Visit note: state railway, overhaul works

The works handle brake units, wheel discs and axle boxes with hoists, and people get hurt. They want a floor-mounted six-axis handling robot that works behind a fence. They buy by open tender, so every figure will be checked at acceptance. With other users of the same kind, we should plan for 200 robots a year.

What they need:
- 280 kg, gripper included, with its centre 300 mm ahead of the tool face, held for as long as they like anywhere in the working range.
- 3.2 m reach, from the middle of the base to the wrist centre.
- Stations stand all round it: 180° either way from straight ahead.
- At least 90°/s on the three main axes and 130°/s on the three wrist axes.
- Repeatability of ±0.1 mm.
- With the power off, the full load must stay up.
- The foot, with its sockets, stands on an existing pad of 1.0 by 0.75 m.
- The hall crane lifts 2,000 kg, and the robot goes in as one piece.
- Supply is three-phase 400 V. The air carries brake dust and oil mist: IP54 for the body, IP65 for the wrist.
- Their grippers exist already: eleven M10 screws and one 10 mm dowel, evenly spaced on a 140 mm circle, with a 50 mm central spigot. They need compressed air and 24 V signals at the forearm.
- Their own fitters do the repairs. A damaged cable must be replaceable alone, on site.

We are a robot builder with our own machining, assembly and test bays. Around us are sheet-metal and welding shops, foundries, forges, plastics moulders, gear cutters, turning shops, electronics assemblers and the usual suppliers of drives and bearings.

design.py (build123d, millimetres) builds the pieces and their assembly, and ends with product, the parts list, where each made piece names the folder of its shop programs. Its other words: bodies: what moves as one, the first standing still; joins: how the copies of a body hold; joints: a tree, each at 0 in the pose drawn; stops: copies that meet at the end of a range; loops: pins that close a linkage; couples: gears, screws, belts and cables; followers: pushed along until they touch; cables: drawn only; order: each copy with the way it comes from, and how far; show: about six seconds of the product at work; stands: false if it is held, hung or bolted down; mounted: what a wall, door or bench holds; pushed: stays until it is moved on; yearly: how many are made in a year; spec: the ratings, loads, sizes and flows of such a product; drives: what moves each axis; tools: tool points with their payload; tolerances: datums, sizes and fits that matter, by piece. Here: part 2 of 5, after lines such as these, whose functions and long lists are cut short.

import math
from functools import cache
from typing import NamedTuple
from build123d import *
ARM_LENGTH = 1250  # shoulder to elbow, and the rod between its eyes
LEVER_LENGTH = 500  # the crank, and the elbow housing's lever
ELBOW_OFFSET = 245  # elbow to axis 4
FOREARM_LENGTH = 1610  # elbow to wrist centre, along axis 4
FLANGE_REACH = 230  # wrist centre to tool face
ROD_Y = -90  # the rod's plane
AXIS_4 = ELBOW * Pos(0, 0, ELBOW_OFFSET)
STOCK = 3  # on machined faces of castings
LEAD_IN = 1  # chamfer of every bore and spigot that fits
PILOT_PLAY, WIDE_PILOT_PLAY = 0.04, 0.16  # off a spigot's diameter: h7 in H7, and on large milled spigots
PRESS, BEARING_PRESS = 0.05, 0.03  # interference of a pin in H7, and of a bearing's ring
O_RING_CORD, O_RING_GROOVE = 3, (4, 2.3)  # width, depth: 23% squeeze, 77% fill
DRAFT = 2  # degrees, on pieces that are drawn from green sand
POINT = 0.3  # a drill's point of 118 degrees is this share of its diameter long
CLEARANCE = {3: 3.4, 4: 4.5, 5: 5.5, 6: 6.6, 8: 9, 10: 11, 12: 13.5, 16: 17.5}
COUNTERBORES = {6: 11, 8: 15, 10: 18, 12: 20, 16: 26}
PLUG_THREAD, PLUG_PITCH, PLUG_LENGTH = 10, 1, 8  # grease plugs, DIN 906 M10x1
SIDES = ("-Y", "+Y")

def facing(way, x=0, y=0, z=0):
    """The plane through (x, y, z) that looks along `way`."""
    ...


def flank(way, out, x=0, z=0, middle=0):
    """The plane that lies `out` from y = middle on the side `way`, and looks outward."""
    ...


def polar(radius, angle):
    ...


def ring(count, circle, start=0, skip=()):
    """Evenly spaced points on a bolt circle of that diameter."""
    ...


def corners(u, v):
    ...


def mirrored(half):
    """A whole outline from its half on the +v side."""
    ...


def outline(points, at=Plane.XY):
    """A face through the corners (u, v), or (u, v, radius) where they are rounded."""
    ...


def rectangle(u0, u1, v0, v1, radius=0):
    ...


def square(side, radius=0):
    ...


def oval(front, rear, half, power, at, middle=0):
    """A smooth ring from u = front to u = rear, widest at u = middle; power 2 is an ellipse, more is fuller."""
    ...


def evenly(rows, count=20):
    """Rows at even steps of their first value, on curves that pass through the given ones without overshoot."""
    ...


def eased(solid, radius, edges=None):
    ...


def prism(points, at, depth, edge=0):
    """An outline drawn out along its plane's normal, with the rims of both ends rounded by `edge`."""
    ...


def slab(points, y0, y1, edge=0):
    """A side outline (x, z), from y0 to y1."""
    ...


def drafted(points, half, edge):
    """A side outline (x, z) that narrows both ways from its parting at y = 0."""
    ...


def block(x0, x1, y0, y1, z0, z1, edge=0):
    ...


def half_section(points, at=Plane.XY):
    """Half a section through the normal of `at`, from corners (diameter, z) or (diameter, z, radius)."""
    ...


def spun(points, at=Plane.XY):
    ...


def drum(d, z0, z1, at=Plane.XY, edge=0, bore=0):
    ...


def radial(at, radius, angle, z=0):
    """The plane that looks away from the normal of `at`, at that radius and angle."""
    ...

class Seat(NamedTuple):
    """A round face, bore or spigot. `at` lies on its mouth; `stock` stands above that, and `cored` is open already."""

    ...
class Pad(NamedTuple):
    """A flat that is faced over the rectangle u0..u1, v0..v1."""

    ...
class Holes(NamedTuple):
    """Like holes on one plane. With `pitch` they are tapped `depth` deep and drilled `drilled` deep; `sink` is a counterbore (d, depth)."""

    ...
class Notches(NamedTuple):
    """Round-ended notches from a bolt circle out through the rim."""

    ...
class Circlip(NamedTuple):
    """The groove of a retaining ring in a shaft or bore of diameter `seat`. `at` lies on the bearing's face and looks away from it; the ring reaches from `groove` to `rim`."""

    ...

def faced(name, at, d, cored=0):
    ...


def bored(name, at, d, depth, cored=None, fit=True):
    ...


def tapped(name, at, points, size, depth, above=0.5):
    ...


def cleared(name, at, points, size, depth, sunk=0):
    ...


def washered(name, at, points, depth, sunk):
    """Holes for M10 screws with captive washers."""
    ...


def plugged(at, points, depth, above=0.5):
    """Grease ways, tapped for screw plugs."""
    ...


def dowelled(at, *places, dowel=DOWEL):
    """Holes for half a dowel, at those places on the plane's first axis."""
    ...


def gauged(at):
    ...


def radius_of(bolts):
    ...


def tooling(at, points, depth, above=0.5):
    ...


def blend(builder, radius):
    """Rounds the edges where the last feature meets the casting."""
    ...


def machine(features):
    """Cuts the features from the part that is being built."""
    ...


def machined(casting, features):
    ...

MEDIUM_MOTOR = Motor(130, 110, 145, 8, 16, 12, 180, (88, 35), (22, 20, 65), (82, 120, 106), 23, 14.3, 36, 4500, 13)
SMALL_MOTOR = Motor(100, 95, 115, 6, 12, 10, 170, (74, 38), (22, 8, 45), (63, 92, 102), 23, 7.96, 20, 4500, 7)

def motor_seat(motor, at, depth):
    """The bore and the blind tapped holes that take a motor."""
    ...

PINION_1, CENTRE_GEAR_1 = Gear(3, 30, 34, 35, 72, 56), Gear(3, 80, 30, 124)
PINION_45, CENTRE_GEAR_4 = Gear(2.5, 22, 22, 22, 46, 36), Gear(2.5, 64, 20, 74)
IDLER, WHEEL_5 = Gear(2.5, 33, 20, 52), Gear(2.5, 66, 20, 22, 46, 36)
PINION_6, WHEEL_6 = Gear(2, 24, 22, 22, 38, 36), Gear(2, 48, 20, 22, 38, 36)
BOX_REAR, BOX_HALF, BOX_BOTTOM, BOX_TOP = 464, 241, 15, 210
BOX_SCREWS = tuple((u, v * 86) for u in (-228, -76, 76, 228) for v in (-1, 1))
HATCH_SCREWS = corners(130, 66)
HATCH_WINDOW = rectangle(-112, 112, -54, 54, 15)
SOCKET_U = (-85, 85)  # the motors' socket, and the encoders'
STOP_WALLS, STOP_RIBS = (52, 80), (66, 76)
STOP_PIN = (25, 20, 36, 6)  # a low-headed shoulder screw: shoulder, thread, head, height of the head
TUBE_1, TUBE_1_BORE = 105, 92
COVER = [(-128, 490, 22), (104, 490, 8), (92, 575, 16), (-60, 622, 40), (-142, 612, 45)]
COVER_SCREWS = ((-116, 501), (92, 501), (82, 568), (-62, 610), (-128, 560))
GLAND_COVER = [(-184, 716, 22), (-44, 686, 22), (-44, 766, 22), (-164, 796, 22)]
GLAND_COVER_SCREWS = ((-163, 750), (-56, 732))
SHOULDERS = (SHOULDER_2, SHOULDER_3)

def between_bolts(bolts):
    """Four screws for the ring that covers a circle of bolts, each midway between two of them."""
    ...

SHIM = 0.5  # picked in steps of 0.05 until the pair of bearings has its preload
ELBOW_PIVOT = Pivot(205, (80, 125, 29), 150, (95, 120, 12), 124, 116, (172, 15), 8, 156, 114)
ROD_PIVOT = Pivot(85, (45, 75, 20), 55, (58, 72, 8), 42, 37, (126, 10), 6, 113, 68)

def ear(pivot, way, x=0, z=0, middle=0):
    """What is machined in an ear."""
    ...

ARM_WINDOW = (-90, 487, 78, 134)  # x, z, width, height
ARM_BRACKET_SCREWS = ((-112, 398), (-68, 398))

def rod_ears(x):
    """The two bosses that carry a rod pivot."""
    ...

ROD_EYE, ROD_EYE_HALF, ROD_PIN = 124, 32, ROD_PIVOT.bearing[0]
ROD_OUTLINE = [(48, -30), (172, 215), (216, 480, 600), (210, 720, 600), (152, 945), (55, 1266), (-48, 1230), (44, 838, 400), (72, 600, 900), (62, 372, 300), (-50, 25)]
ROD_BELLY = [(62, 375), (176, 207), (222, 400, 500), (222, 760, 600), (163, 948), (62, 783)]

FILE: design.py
ROD_FEATURES = [
    *[faced("eye face", flank(way, ROD_EYE_HALF, z=z), ROD_EYE + 4, ROD_PIN - 2 * STOCK) for way in SIDES for z in (0, ARM_LENGTH)],
    *[bored("eye", flank("-Y", ROD_EYE_HALF, z=z), ROD_PIN, 2 * ROD_EYE_HALF + STOCK + 1) for z in (0, ARM_LENGTH)],
    *[plugged(radial(facing("-Y", z=z), ROD_EYE / 2, angle), ((0, 0),), (ROD_EYE - ROD_PIN) / 2 + 2, above=1) for z, angle in ((0, -60), (ARM_LENGTH, 60))],
]


@cache
def rod_casting():
    face, bore = ROD_EYE_HALF + STOCK, ROD_PIN - 2 * STOCK
    with BuildPart() as rod:
        add(drafted(ROD_OUTLINE, 17, 4))
        add(drafted(ROD_BELLY, 25, 5))
        for z in (0, ARM_LENGTH):
            add(spun([(0, -face), (ROD_EYE - 2, -face, 3), (ROD_EYE, 0), (ROD_EYE - 2, face, 3), (0, face)], facing("+Y", z=z)))
            blend(rod, 6)
            add(spun([(0, -50), (bore + 3, -50), (bore, 0), (bore + 3, 50), (0, 50)], facing("+Y", z=z)), mode=Mode.SUBTRACT)
    return rod.part


def make_rod():
    return machined(rod_casting(), ROD_FEATURES)


# ---------------------------------------------------------------- elbow housing
RING, RING_FRONT, RING_REAR = 344, -255, -162
WEB_IN, WEB_OUT, WEB_BOSS = 72, 110, 146
WEB_SECTION = mirrored([(226, 169), (95, WEB_OUT - 1, 120), (-90, WEB_OUT - 1)])  # z, y
WEB_GAP = mirrored([(330, 140), (230, 140), (110, WEB_IN, 100), (-100, WEB_IN)])
WEB_OUTLINE = [(RING_FRONT + 4, 224), (RING_FRONT + 4, 64), (-150, 64, 110), (-52, -48), (60, -36), (110, 52, 60), (175, 52), (175, 172), (100, 172, 60), (30, 116, 90), (-95, 116, 100), (RING_REAR - 2, 224)]
LEVER_OUTLINE = [(85, 70, 15), (190, 48, 120), (LEVER_LENGTH - 27, -60), (LEVER_LENGTH + 24, 60), (235, 184, 150), (95, 174, 15)]
LEVER_PLAN = [(60, -WEB_OUT - 1), (150, -WEB_OUT - 1, 40), (215, ROD_Y - ROD_PIVOT.face + 3, 50), (600, ROD_Y - ROD_PIVOT.face + 3), (600, ROD_Y + ROD_PIVOT.face - 3), (326, ROD_Y + ROD_PIVOT.face - 3, 12), (322, 52, 8), (150, WEB_OUT + 1, 40), (60, WEB_OUT + 1)]
LEVER_POCKET = [(222, -140, 12), (350, -140, 12), (350, -30, 12), (300, -24, 12), (296, 36, 12), (222, 56, 12)]
LEVER_TUNNEL = [(115, -88, 10), (165, -88, 20), (240, -125), (240, 50), (150, 88, 20), (115, 88, 10)]
LEVER_STOP = [(262, 30), (266, -14, 4), (372, -36, 4), (372, 0)]
BRIDGE = [(-200, 410), (10, 372), (196, 165)]  # its crown
BRIDGE_Y, BRIDGE_THICK, BRIDGE_RIB = (-62, 12), 24, 22
SIDE_PAD = facing("-Y", -228, -179, ELBOW_OFFSET)
SIDE_PAD_HOLES = ((-4, 29), (8, 0), (-4, -29))
ELBOW_PIN_SEAT, ELBOW_PIN_SCREWS = (70, 32), ring(6, 48, 30)
PIN_FLOOR, PIN_BOSS, PIN_BOSS_Y = WEB_OUT + 2 - ELBOW_PIN_SEAT[1], 88, 52  # a boss on each web's inner side takes the screws and the grease plug
GUIDE_SEAT = facing("-Z", -182, 0, 62)
GUIDE_SCREWS = ((0, -25), (0, 25))

# the drive of axis 4
SLEEVE_PILOT, SLEEVE_BOLTS, SLEEVE_O_RING = 280, ring(12, 308, 15), 282
MOTOR_4_X, MOTOR_4_BEARING, GEAR_4_X, GEAR_ROOM_4_X = -142, 20, -207, -178
MOTOR_4_Y, MOTOR_4_RISE = polar(PINION_45.radius + CENTRE_GEAR_4.radius, MOTOR_4_BEARING)
MOTOR_4_SEAT = facing("+X", MOTOR_4_X, MOTOR_4_Y, ELBOW_OFFSET + MOTOR_4_RISE)
TUBE_4, TUBE_4_BORE = 60, 50
SEAL_4 = (TUBE_4, 80, 8)


def on_axis_4(way, x):
    return facing(way, x, 0, ELBOW_OFFSET)


ELBOW_PLUG = plugged(radial(on_axis_4("+X", -232), RING / 2 + 10, 112), ((22, 0),), 42)
ELBOW_OUTLET = plugged(radial(on_axis_4("+X", -210), RING / 2, 0), ((0, 0),), 32)
ELBOW_FEATURES = [
    faced("sleeve face", on_axis_4("-X", RING_FRONT), RING + 30, SLEEVE_PILOT - 2 * STOCK),
    Seat("O-ring rebate", on_axis_4("-X", RING_FRONT), SLEEVE_O_RING + 2 * O_RING_GROOVE[0], O_RING_GROOVE[1], SLEEVE_PILOT - 2 * STOCK),
    bored("sleeve seat", on_axis_4("-X", RING_FRONT + O_RING_GROOVE[1]), SLEEVE_PILOT, 24),
    bored("seal seat", on_axis_4("-X", GEAR_ROOM_4_X), SEAL_4[1], SEAL_4[2], TUBE_4 + 6),
    tapped("sleeve bolts", on_axis_4("-X", RING_FRONT), SLEEVE_BOLTS, 10, 24),
    dowelled(on_axis_4("-X", RING_FRONT), radius_of(SLEEVE_BOLTS)),
    Pad("motor face", MOTOR_4_SEAT, -70, 74, -70, 74),
    *motor_seat(MEDIUM_MOTOR, MOTOR_4_SEAT, 8),
    *[
        feature
        for way in SIDES
        for feature in (
            faced("pin face", flank(way, WEB_OUT + 2), 116),
            bored("pin seat", flank(way, WEB_OUT + 2), *ELBOW_PIN_SEAT),
            faced("pin floor", flank(way, PIN_FLOOR), ELBOW_PIN_SEAT[0] - 2),
            tapped("pin screws", flank(way, PIN_FLOOR), ELBOW_PIN_SCREWS, 12, PIN_FLOOR - PIN_BOSS_Y + 4),
            Holes("grease way", flank(way, PIN_FLOOR), ((0, 0),), PLUG_THREAD, PIN_FLOOR - PIN_BOSS_Y + 3, PLUG_PITCH),
            *ear(ROD_PIVOT, way, LEVER_LENGTH, middle=ROD_Y),
        )
    ],
    tapped("accessory pad", SIDE_PAD, SIDE_PAD_HOLES, 8, 14),
    tapped("guide screws", GUIDE_SEAT, GUIDE_SCREWS, 6, 12),
    ELBOW_PLUG,
    ELBOW_OUTLET,
    tooling(on_axis_4("+X", RING_REAR), tuple(polar(157, angle) for angle in (60, 120, 150, 180)), RING_REAR - RING_FRONT + STOCK + 1),
]


def bridge_arc(depth, y0, y1):
    """A band under the bridge's crown."""
    start, crown, end = [Vector(x, y0, z) for x, z in BRIDGE]
    outer = Edge.make_three_point_arc(start, crown, end)
    centre = outer.arc_center
    inner = [p + (centre - p).normalized() * depth for p in (start, crown, end)]
    rim = [outer, Edge.make_line(end, inner[2]), Edge.make_three_point_arc(*inner), Edge.make_line(start, inner[0])]
    return eased(Solid.extrude(Face(Wire(rim)), (0, y1 - y0, 0)), 5)


@cache
def elbow_housing_casting():
    axis, across = on_axis_4("+X", 0), Plane((-300, 0, 0), x_dir=(0, 0, 1), z_dir=(1, 0, 0))
    lever = (slab(LEVER_OUTLINE, -200, 200) & prism(LEVER_PLAN, facing("+Z", z=-100), 400)).solid()
    middle = sum(BRIDGE_Y) / 2
    with BuildPart() as housing:
        add(slab(WEB_OUTLINE, -200, 200) & prism(WEB_SECTION, across, 600))
        add(prism(WEB_GAP, across, 600) - block(-300, RING_REAR - 2, -200, 200, 64, 400), mode=Mode.SUBTRACT)
        add(spun([(0, RING_FRONT - STOCK), (RING, RING_FRONT - STOCK), (RING, RING_REAR, 10), (0, RING_REAR)], axis))
        add([drum(WEB_BOSS, WEB_IN - 8, WEB_OUT, flank(way, 0), edge=6) for way in SIDES])
        add([drum(d, y0, y1, flank(way, 0)) for way in SIDES for d, y0, y1 in ((110, WEB_OUT - 10, WEB_OUT + 2 + STOCK), (PIN_BOSS, PIN_BOSS_Y, WEB_IN))])
        add([drum(ELBOW_PIN_SEAT[0] - 2 * STOCK, PIN_FLOOR + STOCK, 130, flank(way, 0)) for way in SIDES], mode=Mode.SUBTRACT)
        add(lever)
        add(block(385, 620, ROD_Y - ROD_PIVOT.inside - 2, ROD_Y + ROD_PIVOT.inside + 2, -120, 200, edge=10), mode=Mode.SUBTRACT)
        add(prism(LEVER_POCKET, facing("+Z", z=-60), 320) & slab([(200, 66), (400, -10), (400, 260), (200, 260)], -200, 200), mode=Mode.SUBTRACT)
        blend(housing, 5)
        add(prism(LEVER_TUNNEL, facing("+Z", z=80), 76), mode=Mode.SUBTRACT)
        add([*rod_ears(LEVER_LENGTH), slab(LEVER_STOP, ROD_Y - 34, ROD_Y + 34, edge=3)])
        add([bridge_arc(BRIDGE_THICK, *BRIDGE_Y), bridge_arc(BRIDGE_THICK + BRIDGE_RIB, middle - 11, middle + 11).translate((-1, 0, -2))])
        blend(housing, 8)
        add([prism(rectangle(-22, 24, -50, 50, 6), SIDE_PAD, -30, edge=2), prism(rectangle(-20, 40, -22, 22, 6), ELBOW_PLUG.at, -25, edge=2)])
        blend(housing, 4)
        add([prism(square(136, 16), MOTOR_4_SEAT.offset(STOCK), -52), prism(rectangle(-16, 16, -45, 45, 6), GUIDE_SEAT, -10)])
        # gear room
        add(spun([(0, -270), (SLEEVE_PILOT - 2 * STOCK, -270), (SLEEVE_PILOT - 2 * STOCK, -222), (292, -214, 6), (292, GEAR_ROOM_4_X, 10), (TUBE_4 + 6, GEAR_ROOM_4_X), (TUBE_4 + 6, -140), (0, -140)], axis), mode=Mode.SUBTRACT)
        add(spun([(0, 10), (MEDIUM_MOTOR.pilot - 2 * STOCK, 10), (MEDIUM_MOTOR.pilot - 2 * STOCK, -9), (70, -14), (70, -78, 4), (0, -78)], MOTOR_4_SEAT), mode=Mode.SUBTRACT)
        add(drum(ROD_PIVOT.seal[0] + 4, -200, 20, facing("+Y", LEVER_LENGTH)), mode=Mode.SUBTRACT)
    return housing.part


def make_elbow_housing():
    return machined(elbow_housing_casting(), ELBOW_FEATURES)


# ---------------------------------------------------------------- sleeve, from its joint face forward
SLEEVE_FLANGE, SLEEVE_LENGTH, SLEEVE_SPIGOT = 74, 430, 9
CASE_4, FLANGE_4, FLANGE_4_SEAT, CASE_4_BOLTS = 222, 264, 15, ring(12, 244, 15)
TUBE_BEARING, TUBE_BEARING_SEAT, TUBE_SEAL = (170, 215, 22), 42, (190, 215, 15)  # a floating roller bearing
TUBE_RACEWAY = 182  # its inner ring passes through the seal
ZERO_MARK_4 = ((13, 131, 250), (10, 128, 410))  # half width, height, z
SLEEVE_LUG = ((25, 141, SLEEVE_FLANGE - 4), (19, 135, 345))  # it runs back to the flange, so that the pattern draws
SLEEVE_BOSS = facing("+Z", *polar(164, 28))  # on the far side of the flange
SLEEVE = [(SLEEVE_PILOT + 2 * STOCK, -SLEEVE_SPIGOT - STOCK), (SLEEVE_PILOT + 2 * STOCK + 1, -STOCK), (RING - 1, -STOCK), (RING - 4, SLEEVE_FLANGE, 3), (282, SLEEVE_FLANGE, 3), (244, SLEEVE_LENGTH + STOCK)]
SLEEVE_ROOM = [(204, SLEEVE_LENGTH + STOCK), (204, 380), (222, 360), (248, 60, 12), (CASE_4 - 2 * STOCK, 46), (CASE_4 - 2 * STOCK, FLANGE_4_SEAT - STOCK), (FLANGE_4 - 4, FLANGE_4_SEAT - STOCK), (FLANGE_4 - 4, -SLEEVE_SPIGOT - STOCK)]  # the wall thickens toward the flange, which feeds it
SLEEVE_PLACE = AXIS_4 * facing("-X", RING_FRONT).location
SLEEVE_PLUG = Plane((*polar(139, 103), 110), z_dir=(*polar(1, 103), 0))
SLEEVE_FEATURES = [
    faced("spigot end", facing("-Z", z=-SLEEVE_SPIGOT), SLEEVE_PILOT + 10, FLANGE_4 - 4),
    Seat("joint face", facing("-Z", z=-SLEEVE_SPIGOT), RING + 40, SLEEVE_SPIGOT, spigot=SLEEVE_PILOT - WIDE_PILOT_PLAY, fit=True),
    Seat("reducer face", facing("-Z", z=-SLEEVE_SPIGOT), FLANGE_4 + 2, SLEEVE_SPIGOT + FLANGE_4_SEAT, CASE_4 - 2 * STOCK),
    bored("reducer seat", facing("-Z", z=FLANGE_4_SEAT), CASE_4, 42),
    tapped("reducer bolts", facing("-Z", z=FLANGE_4_SEAT), CASE_4_BOLTS, 10, 24),
    dowelled(facing("-Z", z=FLANGE_4_SEAT), radius_of(CASE_4_BOLTS)),
    dowelled(facing("-Z"), radius_of(SLEEVE_BOLTS)),
    gauged(facing("-Y", 0, -ZERO_MARK_4[1][1], ZERO_MARK_4[1][2] - 10)),
    faced("front", facing("+Z", z=SLEEVE_LENGTH), 250, 204),
    bored("bearing seat", facing("+Z", z=SLEEVE_LENGTH), TUBE_BEARING[1] - BEARING_PRESS, TUBE_BEARING_SEAT, 204),
    cleared("sleeve bolts", facing("+Z", z=SLEEVE_FLANGE), SLEEVE_BOLTS, 10, SLEEVE_FLANGE, sunk=12),
    tapped("cover screws", facing("+Z", z=SLEEVE_FLANGE), between_bolts(SLEEVE_BOLTS), 4, 9),
    plugged(SLEEVE_PLUG, ((0, 0),), 22, above=2),
]


@cache
def sleeve_casting():
    with BuildPart() as sleeve:
        revolve(half_section(SLEEVE + SLEEVE_ROOM), Axis.Z)
        add(spun([(0, -STOCK), (48, -STOCK), (44, SLEEVE_FLANGE - 2, 8), (0, SLEEVE_FLANGE - 2)], SLEEVE_BOSS))
        for rib in (ZERO_MARK_4, SLEEVE_LUG):
            loft([outline(rectangle(-half, half, -out, 13 - out, 2), facing("+Z", z=z)) for half, out, z in rib], ruled=True)
    return sleeve.part


def make_sleeve():
    return machined(sleeve_casting(), SLEEVE_FEATURES)


# ---------------------------------------------------------------- forearm, from the wrist centre back
COLLAR, COLLAR_PILOT, COLLAR_BOLTS = 278, 190, ring(12, 250, 15)
FOREARM_ROOT, FOREARM_FLANGE, FOREARM_WALL = 898, 28, 12
COLLAR_FRONT = facing("-X", FOREARM_ROOT - FOREARM_FLANGE)
CONE_SEAT = (21, 12)  # no flat cutter reaches along the forearm, so the collar's bolts bear on steel washers that fill a drill's cone
FOREARM_ROWS = [(120, -88, 128, 106, 4), (230, -88, 132, 107, 3.8), (340, -92, 140, 108, 3.3), (440, -94, 144, 108, 2.9), (530, -92, 130, 99, 2.5), (620, -92, 96, 92, 2), (710, -98, 98, 98, 2), (800, -105, 105, 105, 2), (885, -111, 111, 111, 2)]  # x, near, far, half height, fullness
CHEEK_Y, GEAR_FLOOR_Y, COVER_Y, CHEEK_RADIUS, CHEEK_TAPER, GEAR_CASE_END = 100, 136, 160, 112, 2.5, 432
CHEEK_LUG = [(*polar(radius, angle), 3) for radius, angle in ((117, -46), (127, -46), (133, -35), (146, -29), (136, -21), (117, -24))]
SCOOP = [(100, CHEEK_Y + 1), (150, CHEEK_Y + 1, 95), (385, -72), (480, -104), (520, -150), (100, -150)]
SCOOP_BROW = 150  # radius by which the scoop runs out into the near side
IDLER_X = tuple(WHEEL_5.radius + k * IDLER.radius for k in (1, 3))  # two small idlers leave the cheek its depth
MOTOR_5_X = IDLER_X[-1] + IDLER.radius + PINION_45.radius
MOTOR_5_SEAT = facing("-Y", MOTOR_5_X, 93, 0)
POCKET = (172, 412, 80)  # front, rear, half height
CARRIER_5, CARRIER_5_Y, CARRIER_5_BOLTS = 160, 104, ring(16, 128, 11.25)
GEAR_COVER_SCREWS = tuple(mirrored([polar(98, 160), polar(98, 105), (95, 94), (215, 88), (335, 83), (416, 36)]))
IDLER_PIN = 20
CARRIER_5_DOWEL, COVER_DOWELS = 40, (-99, GEAR_CASE_END - 13)
FOREARM_PADS = [facing("-Z", 314, 61, -116), Plane((385, 0, -118), x_dir=(0, 1, 0), z_dir=(0, 0, -1))]
FEED_THROUGH_THREAD = (16, 1.5)
USER_PAD, USER_PORTS = facing("+Y", 486, 146), {"air": (0, -19), "user": (0, 19)}  # air and signals for the gripper
TOP_PAD = facing("+Z", 390, -15, 120)
WRIST_GUIDE_SEAT = facing("-Y", 388, MOTOR_5_SEAT.origin.Y - STOCK, 0)  # behind motor 5
WRIST_GUIDE_SCREWS, WRIST_GUIDE_TOE = ((0, 16), (0, -4)), 26


def gear_case(inset=0):
    """The cheek's outline."""
    radius = CHEEK_RADIUS - inset
    nose, knee = radius * math.tan(math.radians(45 + CHEEK_TAPER / 2)), GEAR_CASE_END - 80 - inset / 3
    return mirrored([(-radius, nose, radius - 0.5), (knee, nose - (knee + radius) * math.tan(math.radians(CHEEK_TAPER)), 110 - inset), (GEAR_CASE_END - inset, 60 - inset * 0.6, 50 - inset)])


GEAR_ROOM_5 = CHEEK_RADIUS - WHEEL_5.tip / 2 - 3  # the rim round the gears
GEAR_WAIST = IDLER.tip / 2 + 3


def gear_room():
    """It narrows along the idlers, where the cheek is bent most."""
    radius, end = CHEEK_RADIUS - GEAR_ROOM_5, gear_case(GEAR_ROOM_5)[1:3]
    corner = radius * math.tan(math.pi / 8)
    return mirrored([(-radius, radius, radius - 0.5), (corner, radius, radius - 0.5), (corner + radius - GEAR_WAIST, GEAR_WAIST, 30), (245, GEAR_WAIST, 30), (280, end[0][1] + 2, 30), *end])


IDLER_SEATS = Holes("idler pins", facing("+Y", y=GEAR_FLOOR_Y), tuple((x, 0) for x in IDLER_X), IDLER_PIN, 17, sink=(36, 1), reamed=True)
FOREARM_FEATURES = [
    faced("spigot end", facing("+X", FOREARM_ROOT + 6), COLLAR_PILOT + 10, 160),
    Seat("joint face", facing("+X", FOREARM_ROOT + 6), COLLAR + 6, 6, spigot=COLLAR_PILOT - WIDE_PILOT_PLAY, fit=True),
    Holes("washer seats", COLLAR_FRONT, COLLAR_BOLTS, *CONE_SEAT),
    cleared("collar bolts", COLLAR_FRONT, COLLAR_BOLTS, 10, FOREARM_FLANGE),
    tapped("collar cover screws", COLLAR_FRONT, between_bolts(COLLAR_BOLTS), 4, 9),
    dowelled(facing("+X", FOREARM_ROOT), radius_of(COLLAR_BOLTS)),
    faced("cheek face", facing("-Y", y=CHEEK_Y), 196, 46),
    bored("carrier seat", facing("-Y", y=CHEEK_Y), CARRIER_5, CARRIER_5_Y - CHEEK_Y, 46),
    Pad("motor face", MOTOR_5_SEAT, -66, 66, -66, 66),
    *motor_seat(MEDIUM_MOTOR, MOTOR_5_SEAT, 8),
    Pad("cover face", facing("+Y", y=COVER_Y), -124, GEAR_CASE_END + 12, -124, 124),
    washered("carrier bolts", facing("+Y", y=GEAR_FLOOR_Y), CARRIER_5_BOLTS, GEAR_FLOOR_Y - CARRIER_5_Y, 11),
    dowelled(facing("-Y", y=CARRIER_5_Y), CARRIER_5_DOWEL),
    dowelled(facing("+Y", y=COVER_Y), *COVER_DOWELS)._replace(name="cover dowels"),
    gauged(facing("+Z", 0, CHEEK_Y + 16, CHEEK_RADIUS)),
    Holes("feed-throughs", USER_PAD, tuple(USER_PORTS.values()), FEED_THROUGH_THREAD[0], 20, FEED_THROUGH_THREAD[1], 37),
    IDLER_SEATS,
    tapped("idler screws", IDLER_SEATS.at.offset(-IDLER_SEATS.depth), IDLER_SEATS.points, 8, 32),
    tapped("cover screws", facing("+Y", y=COVER_Y), GEAR_COVER_SCREWS, 6, 14),
    *[tapped("accessory pads", at, ((-20, 0), (20, 0)), 6, 10) for at in (*FOREARM_PADS, TOP_PAD)],
    tapped("guide screws", WRIST_GUIDE_SEAT, WRIST_GUIDE_SCREWS, 5, 10),
]


def forearm_body(rows, wall=0):
    return Solid.make_loft([oval(near + wall, far - wall, half - wall, power, facing("+X", x), (near + far) / 2).outer_wire() for x, near, far, half, power in evenly(rows)])


@cache
def forearm_casting():
    root, face, below = facing("+X", FOREARM_ROOT), -FOREARM_FLANGE, facing("+Z", z=-150)
    with BuildPart() as forearm:
        add(forearm_body(FOREARM_ROWS))
        add(prism(SCOOP, below, 300), mode=Mode.SUBTRACT)
        fillet(forearm.edges(Select.NEW).sort_by(SortBy.LENGTH)[-2:], 2)
        add(prism([*SCOOP[:2], (*SCOOP[2], SCOOP_BROW), *SCOOP[3:]], below, 300), mode=Mode.SUBTRACT)
        add([slab(gear_case(), CHEEK_Y + 0.5, COVER_Y + STOCK, edge=3), drum(190, CHEEK_Y - STOCK, CHEEK_Y + 5, facing("+Y"))])
        add(spun([(0, face - 12), (206, face - 12), (224, face), (COLLAR, face, 1), (COLLAR, STOCK), (COLLAR_PILOT + 2 * STOCK, STOCK), (COLLAR_PILOT + 2 * STOCK, 6 + STOCK), (0, 6 + STOCK)], root))
        add([prism(rectangle(-32, 32, -11, 11, 8), at, -22, edge=2) for at in (*FOREARM_PADS, TOP_PAD)])
        add(slab(CHEEK_LUG, CHEEK_Y - 13, CHEEK_Y + 6, edge=2))
        add(slab(rectangle(POCKET[0], POCKET[1], -POCKET[2], POCKET[2], POCKET[2] - 8), -150, MOTOR_5_SEAT.origin.Y - STOCK), mode=Mode.SUBTRACT)
        blend(forearm, 2)
        add(forearm_body([(385, -58, 92, 68, 2.4), (470, -86, 130, 98, 2.6), *FOREARM_ROWS[4:-1], (850, -107, 107, 107, 2)], FOREARM_WALL), mode=Mode.SUBTRACT)
        add(spun([(0, -60), (186, -60), (160, -20), (160, 20), (0, 20)], root), mode=Mode.SUBTRACT)
        add(prism(rectangle(-18, 18, -38, 38, 12), USER_PAD, -36, edge=2))
        # gear room
        add(slab(gear_room(), GEAR_FLOOR_Y, 170), mode=Mode.SUBTRACT)
        add([drum(46, 90, 140, facing("+Y")), spun([(0, 10), (MEDIUM_MOTOR.pilot - 2 * STOCK, 10), (MEDIUM_MOTOR.pilot - 2 * STOCK, -9), (68, -14), (68, -60), (0, -60)], MOTOR_5_SEAT)], mode=Mode.SUBTRACT)
    return forearm.part


def make_forearm():
    return machined(forearm_casting(), FOREARM_FEATURES)


# ---------------------------------------------------------------- gear cover of axis 5
GEAR_COVER_THICK, GEAR_COVER_ROOM, GEAR_COVER_INSET = 15, 7, 4
GEAR_COVER_PLUGS = plugged(facing("+Y", y=GEAR_COVER_THICK), ((-40, 50), (82, -55), (225, 40)), 14)
GEAR_COVER_FEATURES = [
    Pad("joint face", facing("-Y"), -124, GEAR_CASE_END + 12, -124, 124),
    cleared("cover screws", facing("+Y", y=GEAR_COVER_THICK), GEAR_COVER_SCREWS, 6, GEAR_COVER_THICK, sunk=7),
    dowelled(facing("-Y"), *COVER_DOWELS),
    GEAR_COVER_PLUGS,
]


@cache
def gear_cover_casting():
    with BuildPart() as cover:
        extrude(outline(gear_case(GEAR_COVER_INSET), facing("-Y", y=-STOCK)), GEAR_COVER_THICK + STOCK, dir=(0, 1, 0), taper=DRAFT)
        fillet(cover.faces().sort_by(Axis.Y)[-1].edges(), 5)
        extrude(outline(gear_case(GEAR_ROOM_5 - 0.5), facing("-Y", y=-STOCK)), GEAR_COVER_ROOM + STOCK, dir=(0, 1, 0), taper=DRAFT, mode=Mode.SUBTRACT)
        fillet(cover.faces().filter_by(Axis.Y).sort_by(Axis.Y)[1].edges(), 3)
    return cover.part


def make_gear_cover():
    return machined(gear_cover_casting(), GEAR_COVER_FEATURES)


# ---------------------------------------------------------------- wrist body
CASE_5, FLANGE_5, FLANGE_5_Y, CASE_5_BOLTS = 186, 226, 75, ring(16, 206, 11.25)
WRIST_RING_Y = 48
WRIST_NOSE, WRIST_FACE_X, WRIST_BACK_X, CASE_6 = 194, -152, -98, 160
CASE_6_BOLTS = ring(20, 179, 9, skip=(9, 10))  # motor 6 stands on the gap

MOTOR_6_SEAT = facing("+X", -88, -(PINION_6.radius + WHEEL_6.radius), 0)
GEAR_ROOM_6_X = -107
WRIST_PLUG = plugged(facing("+Z", -122, 0, WRIST_NOSE / 2 + 2), ((0, 0),), 50)
WRIST_OUTLET = plugged(facing("-Z", -115, 0, -77), ((0, 0),), 26)
WRIST_PAD, WRIST_PAD_HOLES = facing("-Y", -100, -124), ((0, -24), (0, 24))
WRIST_RIB, WRIST_RIBS, WRIST_RIB_THICK = [(-102, -123), (-128, -123, 10), (-146, -104), (-146, -90), (-102, -90)], (-28, 0, 28), 10  # from the motor's boss to the nose
WRIST_SADDLE = mirrored([(-134, 54), (-44, 101, 60), (-10, 101)])  # reaches round the case of reducer 5, and braces the nose against the ring
WRIST_SADDLE_PLAN = [(-134, 5), (-85, 5, 30), (-10, 56), (-10, FLANGE_5_Y), (-134, FLANGE_5_Y)]  # flush with the ring's face, so that no step notches the neck
WRIST_FEATURES = [
    faced("reducer 6 face", facing("-X", WRIST_FACE_X), WRIST_NOSE + 4, CASE_6 - 2 * STOCK),
    bored("reducer 6 seat", facing("-X", WRIST_FACE_X), CASE_6, 10),
    tapped("reducer 6 screws", facing("-X", WRIST_FACE_X), CASE_6_BOLTS, 6, 14),
    Pad("motor face", MOTOR_6_SEAT, -60, 62, -60, 60),
    *motor_seat(SMALL_MOTOR, MOTOR_6_SEAT, 6),
    faced("reducer 5 face", facing("+Y", y=FLANGE_5_Y), FLANGE_5 + 4, CASE_5 - 2 * STOCK),
    bored("reducer 5 seat", facing("+Y", y=FLANGE_5_Y), CASE_5, FLANGE_5_Y - WRIST_RING_Y + 1),
    tapped("reducer 5 bolts", facing("+Y", y=FLANGE_5_Y), CASE_5_BOLTS, 8, 18),
    dowelled(facing("-X", WRIST_FACE_X), radius_of(CASE_6_BOLTS)),
    dowelled(facing("+Y", y=FLANGE_5_Y), radius_of(CASE_5_BOLTS)),
    gauged(facing("+Z", 0, (WRIST_RING_Y + FLANGE_5_Y) / 2, FLANGE_5 / 2)),
    gauged(facing("+Z", WRIST_FACE_X + 9, 0, WRIST_NOSE / 2)),
    tapped("accessory pad", WRIST_PAD, WRIST_PAD_HOLES, 5, 8),
    WRIST_PLUG,
    WRIST_OUTLET,
]


@cache
def wrist_body_casting():
    axis, motor = facing("+X"), MOTOR_6_SEAT
    saddle = (slab(WRIST_SADDLE, 0, CHEEK_Y) & prism(WRIST_SADDLE_PLAN, facing("+Z", z=-FLANGE_5 / 2), FLANGE_5)).solid()
    with BuildPart() as body:
        add(spun([(0, WRIST_FACE_X - STOCK), (WRIST_NOSE, WRIST_FACE_X - STOCK), (WRIST_NOSE, -128, 6), (150, -122, 6), (132, WRIST_BACK_X, 8), (0, WRIST_BACK_X)], axis))
        add(eased(saddle, 5, [e for e in saddle.edges() if abs((e % 0.5).X) > 0.1]))
        blend(body, 5)
        add(drum(FLANGE_5, WRIST_RING_Y, FLANGE_5_Y + STOCK, facing("+Y"), edge=3))
        loft([outline(square(side, radius), motor.offset(z)) for side, radius, z in ((104, 10, STOCK), (104, 10, -18), (76, 34, -58))], ruled=True)
        add(drum(24, -45, 0, WRIST_PLUG.at, edge=3))
        blend(body, 4)
        add(drum(18, -14, 0, WRIST_OUTLET.at, edge=2))
        add([prism(WRIST_RIB, facing("+Z", z=z - WRIST_RIB_THICK / 2), WRIST_RIB_THICK, edge=2) for z in WRIST_RIBS])
        add(spun([(0, 0), (CASE_5 + 4, 0), (CASE_5 + 4, WRIST_RING_Y - 1), (CASE_5 - 2 * STOCK, WRIST_RING_Y + 2), (CASE_5 - 2 * STOCK, 110), (0, 110)], facing("+Y")), mode=Mode.SUBTRACT)
        # gear room
        add(spun([(0, -170), (CASE_6 - 2 * STOCK, -170), (CASE_6 - 2 * STOCK, -139), (108, -136), (108, GEAR_ROOM_6_X, 3), (0, GEAR_ROOM_6_X)], axis), mode=Mode.SUBTRACT)
        add(spun([(0, 10), (SMALL_MOTOR.pilot - 2 * STOCK, 10), (SMALL_MOTOR.pilot - 2 * STOCK, -7), (58, -12), (58, -53, 3), (0, -53)], motor), mode=Mode.SUBTRACT)
    return body.part


def make_wrist_body():
    return machined(wrist_body_casting(), WRIST_FEATURES)


# ---------------------------------------------------------------- turned pieces
class Turned(NamedTuple):
    """Corners (diameter, z) of the outside and of the bore, both from the lower end up."""

    outside: list
    inside: list = []

    @property
    def section(self):
        return [*self.outside, *(self.inside[::-1] or [(0, self.outside[-1][1]), (0, self.outside[0][1])])]


def steps(*lengths, z=0, lead=0.5, bore=False):
    """Corners of a stepped outside or bore from (diameter, length) pairs, with a chamfer on each edge that stands out."""
    points, sign = [], -1 if bore else 1
    for k, (d, length) in enumerate(lengths):
        before, after = (lengths[j][0] if 0 <= j < len(lengths) else None for j in (k - 1, k + 1))
        cuts = [min(lead, abs(d - other) / 2) if other else lead for other in (before, after)]
        cuts = [cut if d and (not other and (other is None or not bore) or other and sign * (d - other) > 0) else 0 for cut, other in zip(cuts, (before, after))]
        points += [(d - 2 * sign * cuts[0], z), (d, z + cuts[0])] if cuts[0] else [(d, z)]
        z += length
        points += [(d, z - cuts[1]), (d - 2 * sign * cuts[1], z)] if cuts[1] else [(d, z)]
    return [p for k, p in enumerate(points) if k == 0 or math.dist(p, points[k - 1]) > 1e-6]


def turned(shape, features=()):
    with BuildPart() as piece:
        revolve(half_section(shape.section), Axis.Z)
        machine(features)
    return piece.part


def cable_tube(d, bore, seat, length, press):
    """Pressed in up to its collar, with retaining compound that seals it; the far end runs in a lip seal."""
    return Turned(steps((d + press, seat), (d + 4, 6), (d, length - seat - 6), z=-seat, lead=LEAD_IN), steps((bore, length), z=-seat, lead=1.5, bore=True))


CABLE_TUBE_1 = cable_tube(TUBE_1, TUBE_1_BORE, 30, 270, 0.1)
CABLE_TUBE_4 = cable_tube(TUBE_4, TUBE_4_BORE, 30, 232, 0.07)

# the torque tube turns in the sleeve; z runs forward from the carrier of reducer 4
CARRIER_4_X, CARRIER_4_BOLTS, CARRIER_4_PILOT = -360, ring(12, 128, 15), 90
TORQUE_TUBE_LENGTH = FOREARM_LENGTH - FOREARM_ROOT + CARRIER_4_X
SLEEVE_END = SLEEVE_LENGTH + CARRIER_4_X - RING_FRONT
COLLAR_BACK, TUBE_SHOULDER = SLEEVE_END + 2, SLEEVE_END - TUBE_BEARING_SEAT + TUBE_BEARING[2]
TUBE_JOURNAL = TUBE_BEARING[2] + 8  # its length
TUBE_CIRCLIP = Circlip("snap ring SW 170 for shafts, without lugs", facing("-Z", z=TUBE_SHOULDER - TUBE_BEARING[2]), TUBE_BEARING[0], 167.6, 2.7, 175.6, 2.5)  # it passes through the rollers
TORQUE_TUBE = Turned(
    steps((CARRIER_4_PILOT - PILOT_PLAY, 5), (164, TUBE_SHOULDER - TUBE_JOURNAL), (TUBE_BEARING[0] + BEARING_PRESS, TUBE_JOURNAL), (TUBE_RACEWAY - 2, 3), (TUBE_SEAL[0], COLLAR_BACK - TUBE_SHOULDER - 3), (COLLAR, TORQUE_TUBE_LENGTH - COLLAR_BACK), z=-5, lead=LEAD_IN),
    [(TUBE_4 + 2, -5), (TUBE_4, -4), (TUBE_4, 40), (140, 40), (140, TORQUE_TUBE_LENGTH - 8), (COLLAR_PILOT, TORQUE_TUBE_LENGTH - 8), (COLLAR_PILOT, TORQUE_TUBE_LENGTH - 1), (COLLAR_PILOT + 2, TORQUE_TUBE_LENGTH)],
)
TORQUE_TUBE_FEATURES = [
    tapped("carrier bolts", facing("-Z"), CARRIER_4_BOLTS, 12, 28),
    dowelled(facing("-Z"), radius_of(CARRIER_4_BOLTS)),
    tapped("collar bolts", facing("+Z", z=TORQUE_TUBE_LENGTH), COLLAR_BOLTS, 10, TORQUE_TUBE_LENGTH - COLLAR_BACK + 3),
    dowelled(facing("+Z", z=TORQUE_TUBE_LENGTH), radius_of(COLLAR_BOLTS))._replace(name="collar dowel"),
    gauged(facing("-Y", 0, -COLLAR / 2, (COLLAR_BACK + TORQUE_TUBE_LENGTH) / 2)),
]

# elbow pins, from the web's face outward
ELBOW_PIN_COLLAR = ELBOW_PIVOT.bearing_at - WEB_OUT - 2
ELBOW_PIN_END = ELBOW_PIN_COLLAR + ELBOW_PIVOT.bearing[2] - 1
ELBOW_PIN_FIT, GREASE_WAY = 0.02, 8  # its screws draw it into its seat; grease goes through it to the cap, and back through the bearing
ELBOW_PIN = Turned(steps((ELBOW_PIN_SEAT[0] + ELBOW_PIN_FIT, ELBOW_PIN_SEAT[1] - 1), (ELBOW_PIVOT.seal[0], ELBOW_PIN_COLLAR), (ELBOW_PIVOT.bearing[0] + BEARING_PRESS, ELBOW_PIVOT.bearing[2] - 1), z=1 - ELBOW_PIN_SEAT[1], lead=LEAD_IN))
ELBOW_PIN_FEATURES = [
    cleared("screws", facing("+Z", z=ELBOW_PIN_END), ELBOW_PIN_SCREWS, 12, ELBOW_PIN_END + ELBOW_PIN_SEAT[1], sunk=18),
    Holes("grease way", facing("+Z", z=ELBOW_PIN_END), ((0, 0),), GREASE_WAY, ELBOW_PIN_END + ELBOW_PIN_SEAT[1]),
]

# A rod pin slides in by hand; its head and its end plate clamp cones, spacers and eye
ROD_PIN_PLAY, ROD_PIN_HEAD, ROD_PIN_SCREWS = 0.02, (51, 6), ring(3, 28)
ROD_PIN_HALF = ROD_PIVOT.bearing_at + ROD_PIVOT.bearing[2]
ROD_PIN_END = facing("-Z", z=1 - ROD_PIN_HALF)
ROD_PIN_SHAPE = Turned(steps((ROD_PIN - ROD_PIN_PLAY, 2 * ROD_PIN_HALF - 1), ROD_PIN_HEAD, z=1 - ROD_PIN_HALF, lead=LEAD_IN))
ROD_PIN_GROOVE = (ROD_PIN - 4, 6)  # takes the grease from the plug in the rod's eye
ROD_PIN_FEATURES = [
    tapped("end screws", ROD_PIN_END, ROD_PIN_SCREWS, 8, 17),
    *[Holes("grease way", at, ((0, 0),), GREASE_WAY, ROD_PIN_HALF + 3) for at in (ROD_PIN_END, facing("+Z", z=ROD_PIN_HALF + ROD_PIN_HEAD[1]))],
    Holes("cross hole", facing("+Y", y=ROD_PIN_GROOVE[0] / 2), ((0, 0),), 5, ROD_PIN_GROOVE[0] / 2),
]
ROD_SPACER = Turned(steps((ROD_PIVOT.seal[0], ROD_PIVOT.bearing_at - ROD_EYE_HALF), lead=LEAD_IN), steps((ROD_PIVOT.bearing[0] + 0.1, ROD_PIVOT.bearing_at - ROD_EYE_HALF), bore=True))


def cap_shape(pivot):
    """Its spigot presses the bearing's cup through a shim, and its flange is bedded in sealant; z runs outward from the ear's face."""
    (_, outside, width), (d, thick) = pivot.bearing, pivot.cap
    spigot, floor = pivot.face - pivot.bearing_at - width - SHIM, thick - 5 if pivot is ROD_PIVOT else -2
    return Turned(steps((outside - 0.1, spigot), (d, thick), z=-spigot, lead=LEAD_IN), [(pivot.abutment, -spigot), (pivot.abutment, floor), (0, floor), (0, thick)])


def cap_screws(pivot):
    return cleared("screws", facing("+Z", z=pivot.cap[1]), ring(6, pivot.circle, 30), pivot.screw, pivot.cap[1])


def cap_notches(pivot):
    return Notches("notches for the heads", cap_screws(pivot).at, pivot.circle, tuple(range(30, 360, 60)), COUNTERBORES[pivot.screw], pivot.screw)


def make_cap(pivot):
    return turned(cap_shape(pivot), [cap_notches(pivot), cap_screws(pivot)])


# z runs back from the tool face
TOOL_FLANGE_D, TOOL_CIRCLE, TOOL_PILOT = 166, 140, (50, 10)
CARRIER_6, CARRIER_6_X, CARRIER_6_BOLTS, CARRIER_6_DOWEL = 132, -204, ring(12, 96, 15), 28
TOOL_FLANGE_BACK = FLANGE_REACH + CARRIER_6_X
TOOL_FLANGE = Turned(
    steps((TOOL_FLANGE_D, TOOL_FLANGE_BACK + 3), lead=LEAD_IN),
    [(TOOL_PILOT[0] + 2, 0), (TOOL_PILOT[0], 1), TOOL_PILOT, (0, TOOL_PILOT[1]), (0, TOOL_FLANGE_BACK), (CARRIER_6, TOOL_FLANGE_BACK), (CARRIER_6, TOOL_FLANGE_BACK + 2.5), (CARRIER_6 + 1, TOOL_FLANGE_BACK + 3)],
)
TOOL_FLANGE_FEATURES = [
    tapped("tool screws", facing("-Z"), ring(12, TOOL_CIRCLE, 90, skip=(6,)), 10, 16),
    Holes("dowel hole", facing("-Z"), (polar(TOOL_CIRCLE / 2, 270),), 10, 12, reamed=True),
    tapped("carrier bolts", facing("+Z", z=TOOL_FLANGE_BACK), CARRIER_6_BOLTS, 10, 16),
    dowelled(facing("+Z", z=TOOL_FLANGE_BACK), CARRIER_6_DOWEL),
    gauged(facing("+Y", 0, TOOL_FLANGE_D / 2, TOOL_FLANGE_BACK - 5)),
]


def end_washer(d, thick, screw):
    """Holds a gear on its shaft; countersunk for ISO 10642, z runs from the gear outward."""
    sink = (2.24 * screw - CLEARANCE[screw]) / 2
    return Turned(steps((d, thick)), [(CLEARANCE[screw], 0), (CLEARANCE[screw], thick - sink), (2.24 * screw, thick)])


LARGE_WASHER, SMALL_WASHER = end_washer(48, 8, 12), end_washer(32, 5, 8)
COLLAR_WASHER = Turned([(12, 0), (20.6, POINT * (20.6 - 12)), (20.6, 4.2)], [(10.5, 0), (10.5, 4.2)])
IDLER_BEARING, IDLER_PRESS = (25, 52, 15), 0.015  # 6205, its outer ring tight in the idler
IDLER_MOUTH = 3  # from the idler's face to its bearing
IDLER_CIRCLIP = Circlip("snap ring SB 52 for bores, without lugs", facing("-Z", z=IDLER_MOUTH), IDLER.bore, 53.5, 1.6, 48.9, 1.5)
IDLER_PIN_SHAPE = Turned(steps((IDLER_PIN + PRESS, 15), (32, 6), (IDLER_BEARING[0], IDLER_BEARING[2] - 0.5), z=-15))
IDLER_PIN_FEATURES = [cleared("screw", facing("+Z", z=20.5), ((0, 0),), 8, 36)]  # one screw clamps washer, bearing and pin to the cheek

# ---------------------------------------------------------------- gears
BACKLASH = 0.12  # off each tooth
KEYS = {22: (6, 6, 3.5, 2.8), 35: (10, 8, 5, 3.3)}  # DIN 6885: width, height, depth in the shaft and in the hub
KEY_LENGTHS = {22: 28, 35: 56}
CENTRE_GEAR_WEBS = {CENTRE_GEAR_1: (14, 200, ring(6, 140), 8), CENTRE_GEAR_4: (10, 126, ring(6, 90), 6)}  # thickness, recess, screws, their size


def tooth_outline(gear):
    """Involute teeth of 20 degrees, the first on +X."""
    base, root, tip = gear.radius * math.cos(math.radians(20)), gear.radius - 1.25 * gear.module, gear.tip / 2

    def half_angle(radius):
        angle = math.acos(base / max(radius, base))
        return math.degrees((math.pi * gear.module / 2 - BACKLASH) / (2 * gear.radius) + math.tan(math.radians(20)) - math.radians(20) - math.tan(angle) + angle)

    radii = [max(base, root) + (tip - max(base, root)) * k / 2 for k in range(3)]
    edges = []
    for tooth in range(gear.teeth):
        middle, pitch = 360 * tooth / gear.teeth, 360 / gear.teeth
        rise, fall = ([polar(r, middle + side * half_angle(r)) for r in radii] for side in (-1, 1))
        feet = [polar(root, middle + side * half_angle(root)) for side in (-1, 1)]
        edges += [Edge.make_three_point_arc(*rise), Edge.make_line(rise[2], fall[2]), Edge.make_three_point_arc(*fall), Edge.make_line(feet[1], polar(root, middle + pitch - half_angle(root)))]
        edges += [Edge.make_line(feet[0], rise[0]), Edge.make_line(fall[0], feet[1])] if root < base else []
    return Face(Wire(edges))


def gear_blank(gear):
    outside = [(gear.tip, 0), (gear.tip, gear.width)] + ([(gear.hub, gear.width), (gear.hub, gear.length - 0.5), (gear.hub - 1, gear.length)] if gear.hub else [])
    if gear in CENTRE_GEAR_WEBS:
        web, recess = CENTRE_GEAR_WEBS[gear][:2]
        return Turned(outside, steps((gear.bore, web), (recess, gear.width - web), bore=True))
    if gear is IDLER:
        return Turned(outside, steps((gear.bore - IDLER_PRESS, IDLER_BEARING[2] + IDLER_MOUTH), (gear.bore - 6, gear.width - IDLER_BEARING[2] - IDLER_MOUTH), bore=True))
    return Turned(outside, steps((gear.bore, gear.length), bore=True))


def gear_holes(gear):
    if gear not in CENTRE_GEAR_WEBS:
        return []
    web, _, screws, size = CENTRE_GEAR_WEBS[gear]
    return [cleared("screws", facing("+Z", z=web), screws, size, web)]


def make_gear(gear):
    with BuildPart() as wheel:
        extrude(tooth_outline(gear), gear.width, dir=(0, 0, 1))
        if gear.hub:
            add(spun([(0, gear.width), *gear_blank(gear).outside[2:], (0, gear.length)]))
        bore = gear_blank(gear).inside
        add(spun([(0, 0), *bore, (0, bore[-1][1])]), mode=Mode.SUBTRACT)
        if gear.hub:
            width, _, _, depth = KEYS[gear.bore]
            add(block(0, gear.bore / 2 + depth, -width / 2, width / 2, -1, gear.length + 1), mode=Mode.SUBTRACT)
        machine(gear_holes(gear))
    return wheel.part


def key_shape(shaft, middle=0):
    """A parallel key as it lies in a shaft along Z, on its +X side."""
    width, height, depth, _ = KEYS[shaft]
    half = KEY_LENGTHS[shaft] / 2
    return prism(rectangle(-width / 2, width / 2, -half, half, width / 2 - 0.1), facing("+X", shaft / 2 - depth, 0, middle), height)


def make_key(shaft):
    with BuildPart() as key:
        add(key_shape(shaft))
    return key.part


def key_middle(shaft, end, way=1):
    """Where the key lies on a shaft that ends at z = end."""
    return end - way * (KEY_LENGTHS[shaft] / 2 + 4)


def end_thread(shaft, way, end):
    size = 12 if shaft > 30 else 8
    return tapped("end screw", facing(way, z=end), ((0, 0),), size, 2.25 * size)


# ---------------------------------------------------------------- swinging stop of axis 1
# It gives way, so that the turret passes 180 degrees either way; a degree later its buffer meets the base's wall.
# It bears the drive's peak torque. A runaway at full speed bends it, and it is changed afterwards.
PAWL_THICK, PAWL_FINGER, PAWL_REACH, PAWL_SWING = 40, 28, 109, 24
PAWL_PLAY = 1  # under the pin's head
STOP_BUFFER = (40, 10, 10)  # diameter, height, length of its M10 stud
PAWL_FLANK = STOP_WALLS[0] - STOP_BUFFER[1]  # from the pivot; a flank lies along its wall when the pawl has swung
PAWL_SEATS = [Plane(Rot(0, 0, side * PAWL_SWING).inverse() * flank(way, PAWL_FLANK, -35, PAWL_THICK / 2).location) for side, way in zip((1, -1), SIDES)]
PAWL_FEATURES = [
    Holes("pivot", facing("+Z", z=PAWL_THICK), ((0, 0),), STOP_PIN[0], PAWL_THICK + 1, sink=(STOP_PIN[2] + 2, STOP_PIN[3] + PAWL_PLAY), reamed=True),
    *[tapped("buffer stud", at, ((0, 0),), 10, 13) for at in PAWL_SEATS],
]


def pawl_blank():
    cos, sin = polar(1, PAWL_SWING)
    half = PAWL_FINGER / 2
    with BuildPart() as pawl:
        extrude(outline(mirrored([(PAWL_FLANK, PAWL_FLANK * (1 + sin) / cos, PAWL_FLANK - 2), ((half * cos - PAWL_FLANK) / sin, half, 20), (-PAWL_REACH, half, half - 2)])), PAWL_THICK, dir=(0, 0, 1))
    return pawl.part


def make_stop_pawl():
    return machined(pawl_blank(), PAWL_FEATURES)


# ---------------------------------------------------------------- sheet pieces
class Blank(NamedTuple):
    """A flat piece: its outline (or its diameter), round holes (u, v, d) and windows."""

    thick: float
    rim: list
    holes: list
    windows: list = []


def sized(points, d):
    return [(u, v, d) for u, v in points]


def make_flat(blank):
    with BuildPart() as piece:
        with BuildSketch():
            if isinstance(blank.rim, list):
                add(outline(blank.rim))
            else:
                Circle(blank.rim / 2)
            for u, v, d in blank.holes:
                with Locations((u, v)):
                    Circle(d / 2, mode=Mode.SUBTRACT)
            for window in blank.windows:
                add(outline(window), mode=Mode.SUBTRACT)
        extrude(amount=blank.thick)
    return piece.part


GASKET, GEAR_GASKET, SQUEEZED = 1.5, 1, 0.8  # as cut, and the share of that which is left under the screws
SOCKET_SIZES = {"24B": corners(65, 17.5), "16B": corners(51.5, 17.5)}  # screws of the bulkhead housings: neither plug fits the other's socket
SOCKET_CUT_OUTS = {size: (holes[0][0] - 11, 18) for size, holes in SOCKET_SIZES.items()}
SOCKET_HOLES = tuple((u + du, dv) for u, holes in zip(SOCKET_U, SOCKET_SIZES.values()) for du, dv in holes)
EARTH_STUD = (0, -52)
SUPPLY_PORTS = {"air": (-198, 50), "user": (-198, -42)}  # air and signals for the gripper
BOX_RIM = rectangle(1 - BOX_HALF, BOX_HALF - 1, (BOX_BOTTOM - BOX_TOP) / 2 + 1, (BOX_TOP - BOX_BOTTOM) / 2 - 1, 6)
CONNECTOR_PLATE = Blank(
    4,
    BOX_RIM,
    sized(BOX_SCREWS, CLEARANCE[6]) + sized(SOCKET_HOLES, 4) + [(*EARTH_STUD, 6)] + sized(SUPPLY_PORTS.values(), FEED_THROUGH_THREAD[0] + 0.5),
    [rectangle(u - wide, u + wide, -high, high, 2) for u, (wide, high) in zip(SOCKET_U, SOCKET_CUT_OUTS.values())],
)
CONNECTOR_GASKET = Blank(GASKET, BOX_RIM, sized(BOX_SCREWS, 7), [rectangle(25 - BOX_HALF, BOX_HALF - 25, -74, 74, 6)])
BOARD, BOARD_CORNER, BOARD_U, BOARD_POSTS, STANDOFF = (110, 70, 1.6), 3, -42, corners(50, 30), 10
BATTERY_U, BATTERY_SCREWS = 62, ((0, -38), (0, 38))
STANDOFF_HOLE, STANDOFF_THREAD = 4.2, 6.5  # blind self-clinching standoffs, which leave the lid tight
STANDOFF_HOLES = [*((BOARD_U + u, v) for u, v in BOARD_POSTS), *((BATTERY_U + u, v) for u, v in BATTERY_SCREWS)]
HATCH_RIM = rectangle(-142, 142, -78, 78, 8)
BATTERY_LID = Blank(3, HATCH_RIM, sized(HATCH_SCREWS, CLEARANCE[6]) + sized(STANDOFF_HOLES, STANDOFF_HOLE))
BATTERY_GASKET = Blank(GASKET, HATCH_RIM, sized(HATCH_SCREWS, 7), [HATCH_WINDOW])
GEAR_COVER_GASKET = Blank(GEAR_GASKET, gear_case(GEAR_COVER_INSET), sized([*GEAR_COVER_SCREWS, *((x, 0) for x in COVER_DOWELS)], 7), [gear_case(GEAR_ROOM_5)])
TURRET_COVER = Blank(3, COVER, sized(COVER_SCREWS, CLEARANCE[5]))
LARGE_GROMMET, GROMMET = (50, 40, 3), (40, 30, 3)  # hole, bore, sheet; all are slit
CLIP_BORE, CLIP_WALL, CLIP_WIDTH, CLIP_REACH = 16, 2, 15, 21  # P-clips, whose rubber lining squeezes the two cables of motor 6
CABLE_OUTLET = (-110, 741)  # x, z
CABLE_SLOT = rectangle(CABLE_OUTLET[0] - 9, CABLE_OUTLET[0] + 9, CABLE_OUTLET[1] - 60, CABLE_OUTLET[1])  # the cables are laid in through it
CABLE_COVER = Blank(GROMMET[2], GLAND_COVER, sized(GLAND_COVER_SCREWS, CLEARANCE[5]) + [(*CABLE_OUTLET, GROMMET[0])], [CABLE_SLOT])


def arch(radius):
    return [(radius, 0), (radius, radius, radius), (-radius, radius, radius), (-radius, 0)]


def bolt_cover(outside, inside, bolts):
    """A flat ring over a circle of sunk bolts."""
    return Blank(2, outside, [(0, 0, inside), *sized(between_bolts(bolts), CLEARANCE[4])])


def half_cover(outside, inside, bolts):
    """Half of such a ring, for a circle that a link passes through."""
    return Blank(2, [*arch(outside / 2), *reversed(arch(inside / 2))], sized(ring(4, 2 * radius_of(bolts), 45)[:2], CLEARANCE[4]))


def shim_blank(pivot):
    return Blank(SHIM, pivot.bearing[1] - 0.4, [(0, 0, pivot.abutment)])


BOLT_COVERS = {side.way: bolt_cover(side.flange - 2, side.flange - 51, side.case_bolts) for side in SHOULDERS}
SLEEVE_COVER, COLLAR_COVER = half_cover(RING - 10, 289, SLEEVE_BOLTS), half_cover(COLLAR - 3, 226, COLLAR_BOLTS)
ROD_END_PLATE = Blank(5, ROD_PIN_HEAD[0], [(0, 0, GREASE_WAY), *sized(ROD_PIN_SCREWS, CLEARANCE[8])])
BATTERY_BOARD = Blank(BOARD[2], rectangle(-BOARD[0] / 2, BOARD[0] / 2, -BOARD[1] / 2, BOARD[1] / 2, BOARD_CORNER), sized(BOARD_POSTS, 3.2))


class Strip(NamedTuple):
    """A bent strip: the first leg lies on z = 0 along +X; holes are (leg, along, across, d). With a `slot`, the last is a cable eye, open to the strip's end."""

    thick: float
    width: float
    legs: tuple
    bends: tuple  # degrees, up is positive; the inside radius is the thickness
    holes: tuple
    slot: float = 12

    def leg_planes(self):
        """The underside of each leg, from its start."""
        places = [Location()]
        for leg, angle in zip(self.legs, self.bends):
            centre = 2 * self.thick if angle > 0 else -self.thick
            places.append(places[-1] * Pos(leg, 0, centre) * Rot(0, -angle, 0) * Pos(0, 0, -centre))
        return [Plane(place) for place in places]


ARM_BRACKET_Z = 384
ARM_BRACKET = Strip(3, 64, (56, 90), (-90,), (*((0, z - ARM_BRACKET_Z, ARM_WINDOW[0] - x, CLEARANCE[6]) for x, z in ARM_BRACKET_SCREWS), (1, 56, 0, LARGE_GROMMET[0])))
ELBOW_GUIDE = Strip(3, 116, (34, 84, 76), (55, -30), (*((0, 13, v, CLEARANCE[6]) for _, v in GUIDE_SCREWS), (2, 40, 0, LARGE_GROMMET[0])))
WRIST_GUIDE = Strip(4, 32, (46, 194), (90,), tuple((0, WRIST_GUIDE_TOE - v, 0, CLEARANCE[5]) for _, v in WRIST_GUIDE_SCREWS), slot=0)
WRIST_GUIDE_THREAD = tapped("clip screw", Plane(WRIST_GUIDE.leg_planes()[-1].location * Rot(180, 0, 0)), ((WRIST_GUIDE.legs[-1] - 10, 0),), 5, WRIST_GUIDE.thick + 2)


def make_strip(strip):
    half, planes = strip.width / 2, strip.leg_planes()
    with BuildPart() as piece:
        for at, leg in zip(planes, strip.legs):
            extrude(outline(rectangle(0, leg, -half, half), at), strip.thick, dir=at.z_dir)
        for at, leg, angle in zip(planes, strip.legs, strip.bends):
            end = Plane(at.from_local_coords((leg, 0, 0)), x_dir=at.y_dir, z_dir=at.x_dir)
            hinge = Axis(at.from_local_coords((leg, 0, 2 * strip.thick if angle > 0 else -strip.thick)), at.y_dir * -math.copysign(1, angle))
            add(Solid.revolve(outline(rectangle(-half, half, 0, strip.thick), end), abs(angle), hinge))
        for leg, along, across, d in strip.holes:
            add(drum(d, -1, strip.thick + 1).moved(planes[leg].location * Pos(along, across)), mode=Mode.SUBTRACT)
        if strip.slot:
            add(block(strip.holes[-1][1], strip.legs[-1] + 1, -strip.slot / 2, strip.slot / 2, -1, strip.thick + 1).moved(planes[-1].location), mode=Mode.SUBTRACT)
    return piece.part


# ---------------------------------------------------------------- the turned, hobbed and sheet pieces by name
def make_axis_1_cable_tube():
    return turned(CABLE_TUBE_1)


def make_axis_4_cable_tube():
    return turned(CABLE_TUBE_4)


def make_torque_tube():
    return turned(TORQUE_TUBE, [TUBE_CIRCLIP, *TORQUE_TUBE_FEATURES])


def make_elbow_pin():
    return turned(ELBOW_PIN, ELBOW_PIN_FEATURES)


def make_elbow_cap():
    return make_cap(ELBOW_PIVOT)


def make_rod_pin():
    with BuildPart() as pin:
        revolve(half_section(ROD_PIN_SHAPE.section), Axis.Z)
        add(drum(ROD_PIN + 2, -ROD_PIN_GROOVE[1] / 2, ROD_PIN_GROOVE[1] / 2, bore=ROD_PIN_GROOVE[0]), mode=Mode.SUBTRACT)
        machine(ROD_PIN_FEATURES)
    return pin.part


def make_rod_end_plate():
    return make_flat(ROD_END_PLATE)


def make_elbow_shim():
    return make_flat(shim_blank(ELBOW_PIVOT))


def make_rod_shim():
    return make_flat(shim_blank(ROD_PIVOT))


def make_rod_spacer():
    return turned(ROD_SPACER)


def make_rod_cap():
    return make_cap(ROD_PIVOT)


def make_tool_flange():
    return turned(TOOL_FLANGE, TOOL_FLANGE_FEATURES)


def make_large_end_washer():
    return turned(LARGE_WASHER)


def make_small_end_washer():
    return turned(SMALL_WASHER)


def make_collar_washer():
    return turned(COLLAR_WASHER)


def make_idler_pin():
    return turned(IDLER_PIN_SHAPE, IDLER_PIN_FEATURES)


def make_axis_1_pinion():
    return make_gear(PINION_1)


def make_axis_1_centre_gear():
    return make_gear(CENTRE_GEAR_1)


def make_forearm_pinion():
    return make_gear(PINION_45)


def make_axis_4_centre_gear():
    return make_gear(CENTRE_GEAR_4)


def make_idler():
    return machined(make_gear(IDLER), [IDLER_CIRCLIP])


def make_axis_5_wheel():
    return make_gear(WHEEL_5)


def make_axis_6_pinion():
    return make_gear(PINION_6)


def make_axis_6_wheel():
    return make_gear(WHEEL_6)


def make_connector_plate():
    return make_flat(CONNECTOR_PLATE)


def make_connector_gasket():
    return make_flat(CONNECTOR_GASKET)


def make_battery_lid():
    return make_flat(BATTERY_LID)


def make_battery_gasket():
    return make_flat(BATTERY_GASKET)


def make_gear_cover_gasket():
    return make_flat(GEAR_COVER_GASKET)


def make_turret_cover():
    return make_flat(TURRET_COVER)


def make_cable_cover():
    return make_flat(CABLE_COVER)


def make_axis_2_bolt_cover():
    return make_flat(BOLT_COVERS["+Y"])


def make_axis_3_bolt_cover():
    return make_flat(BOLT_COVERS["-Y"])


def make_sleeve_bolt_cover():
    return make_flat(SLEEVE_COVER)
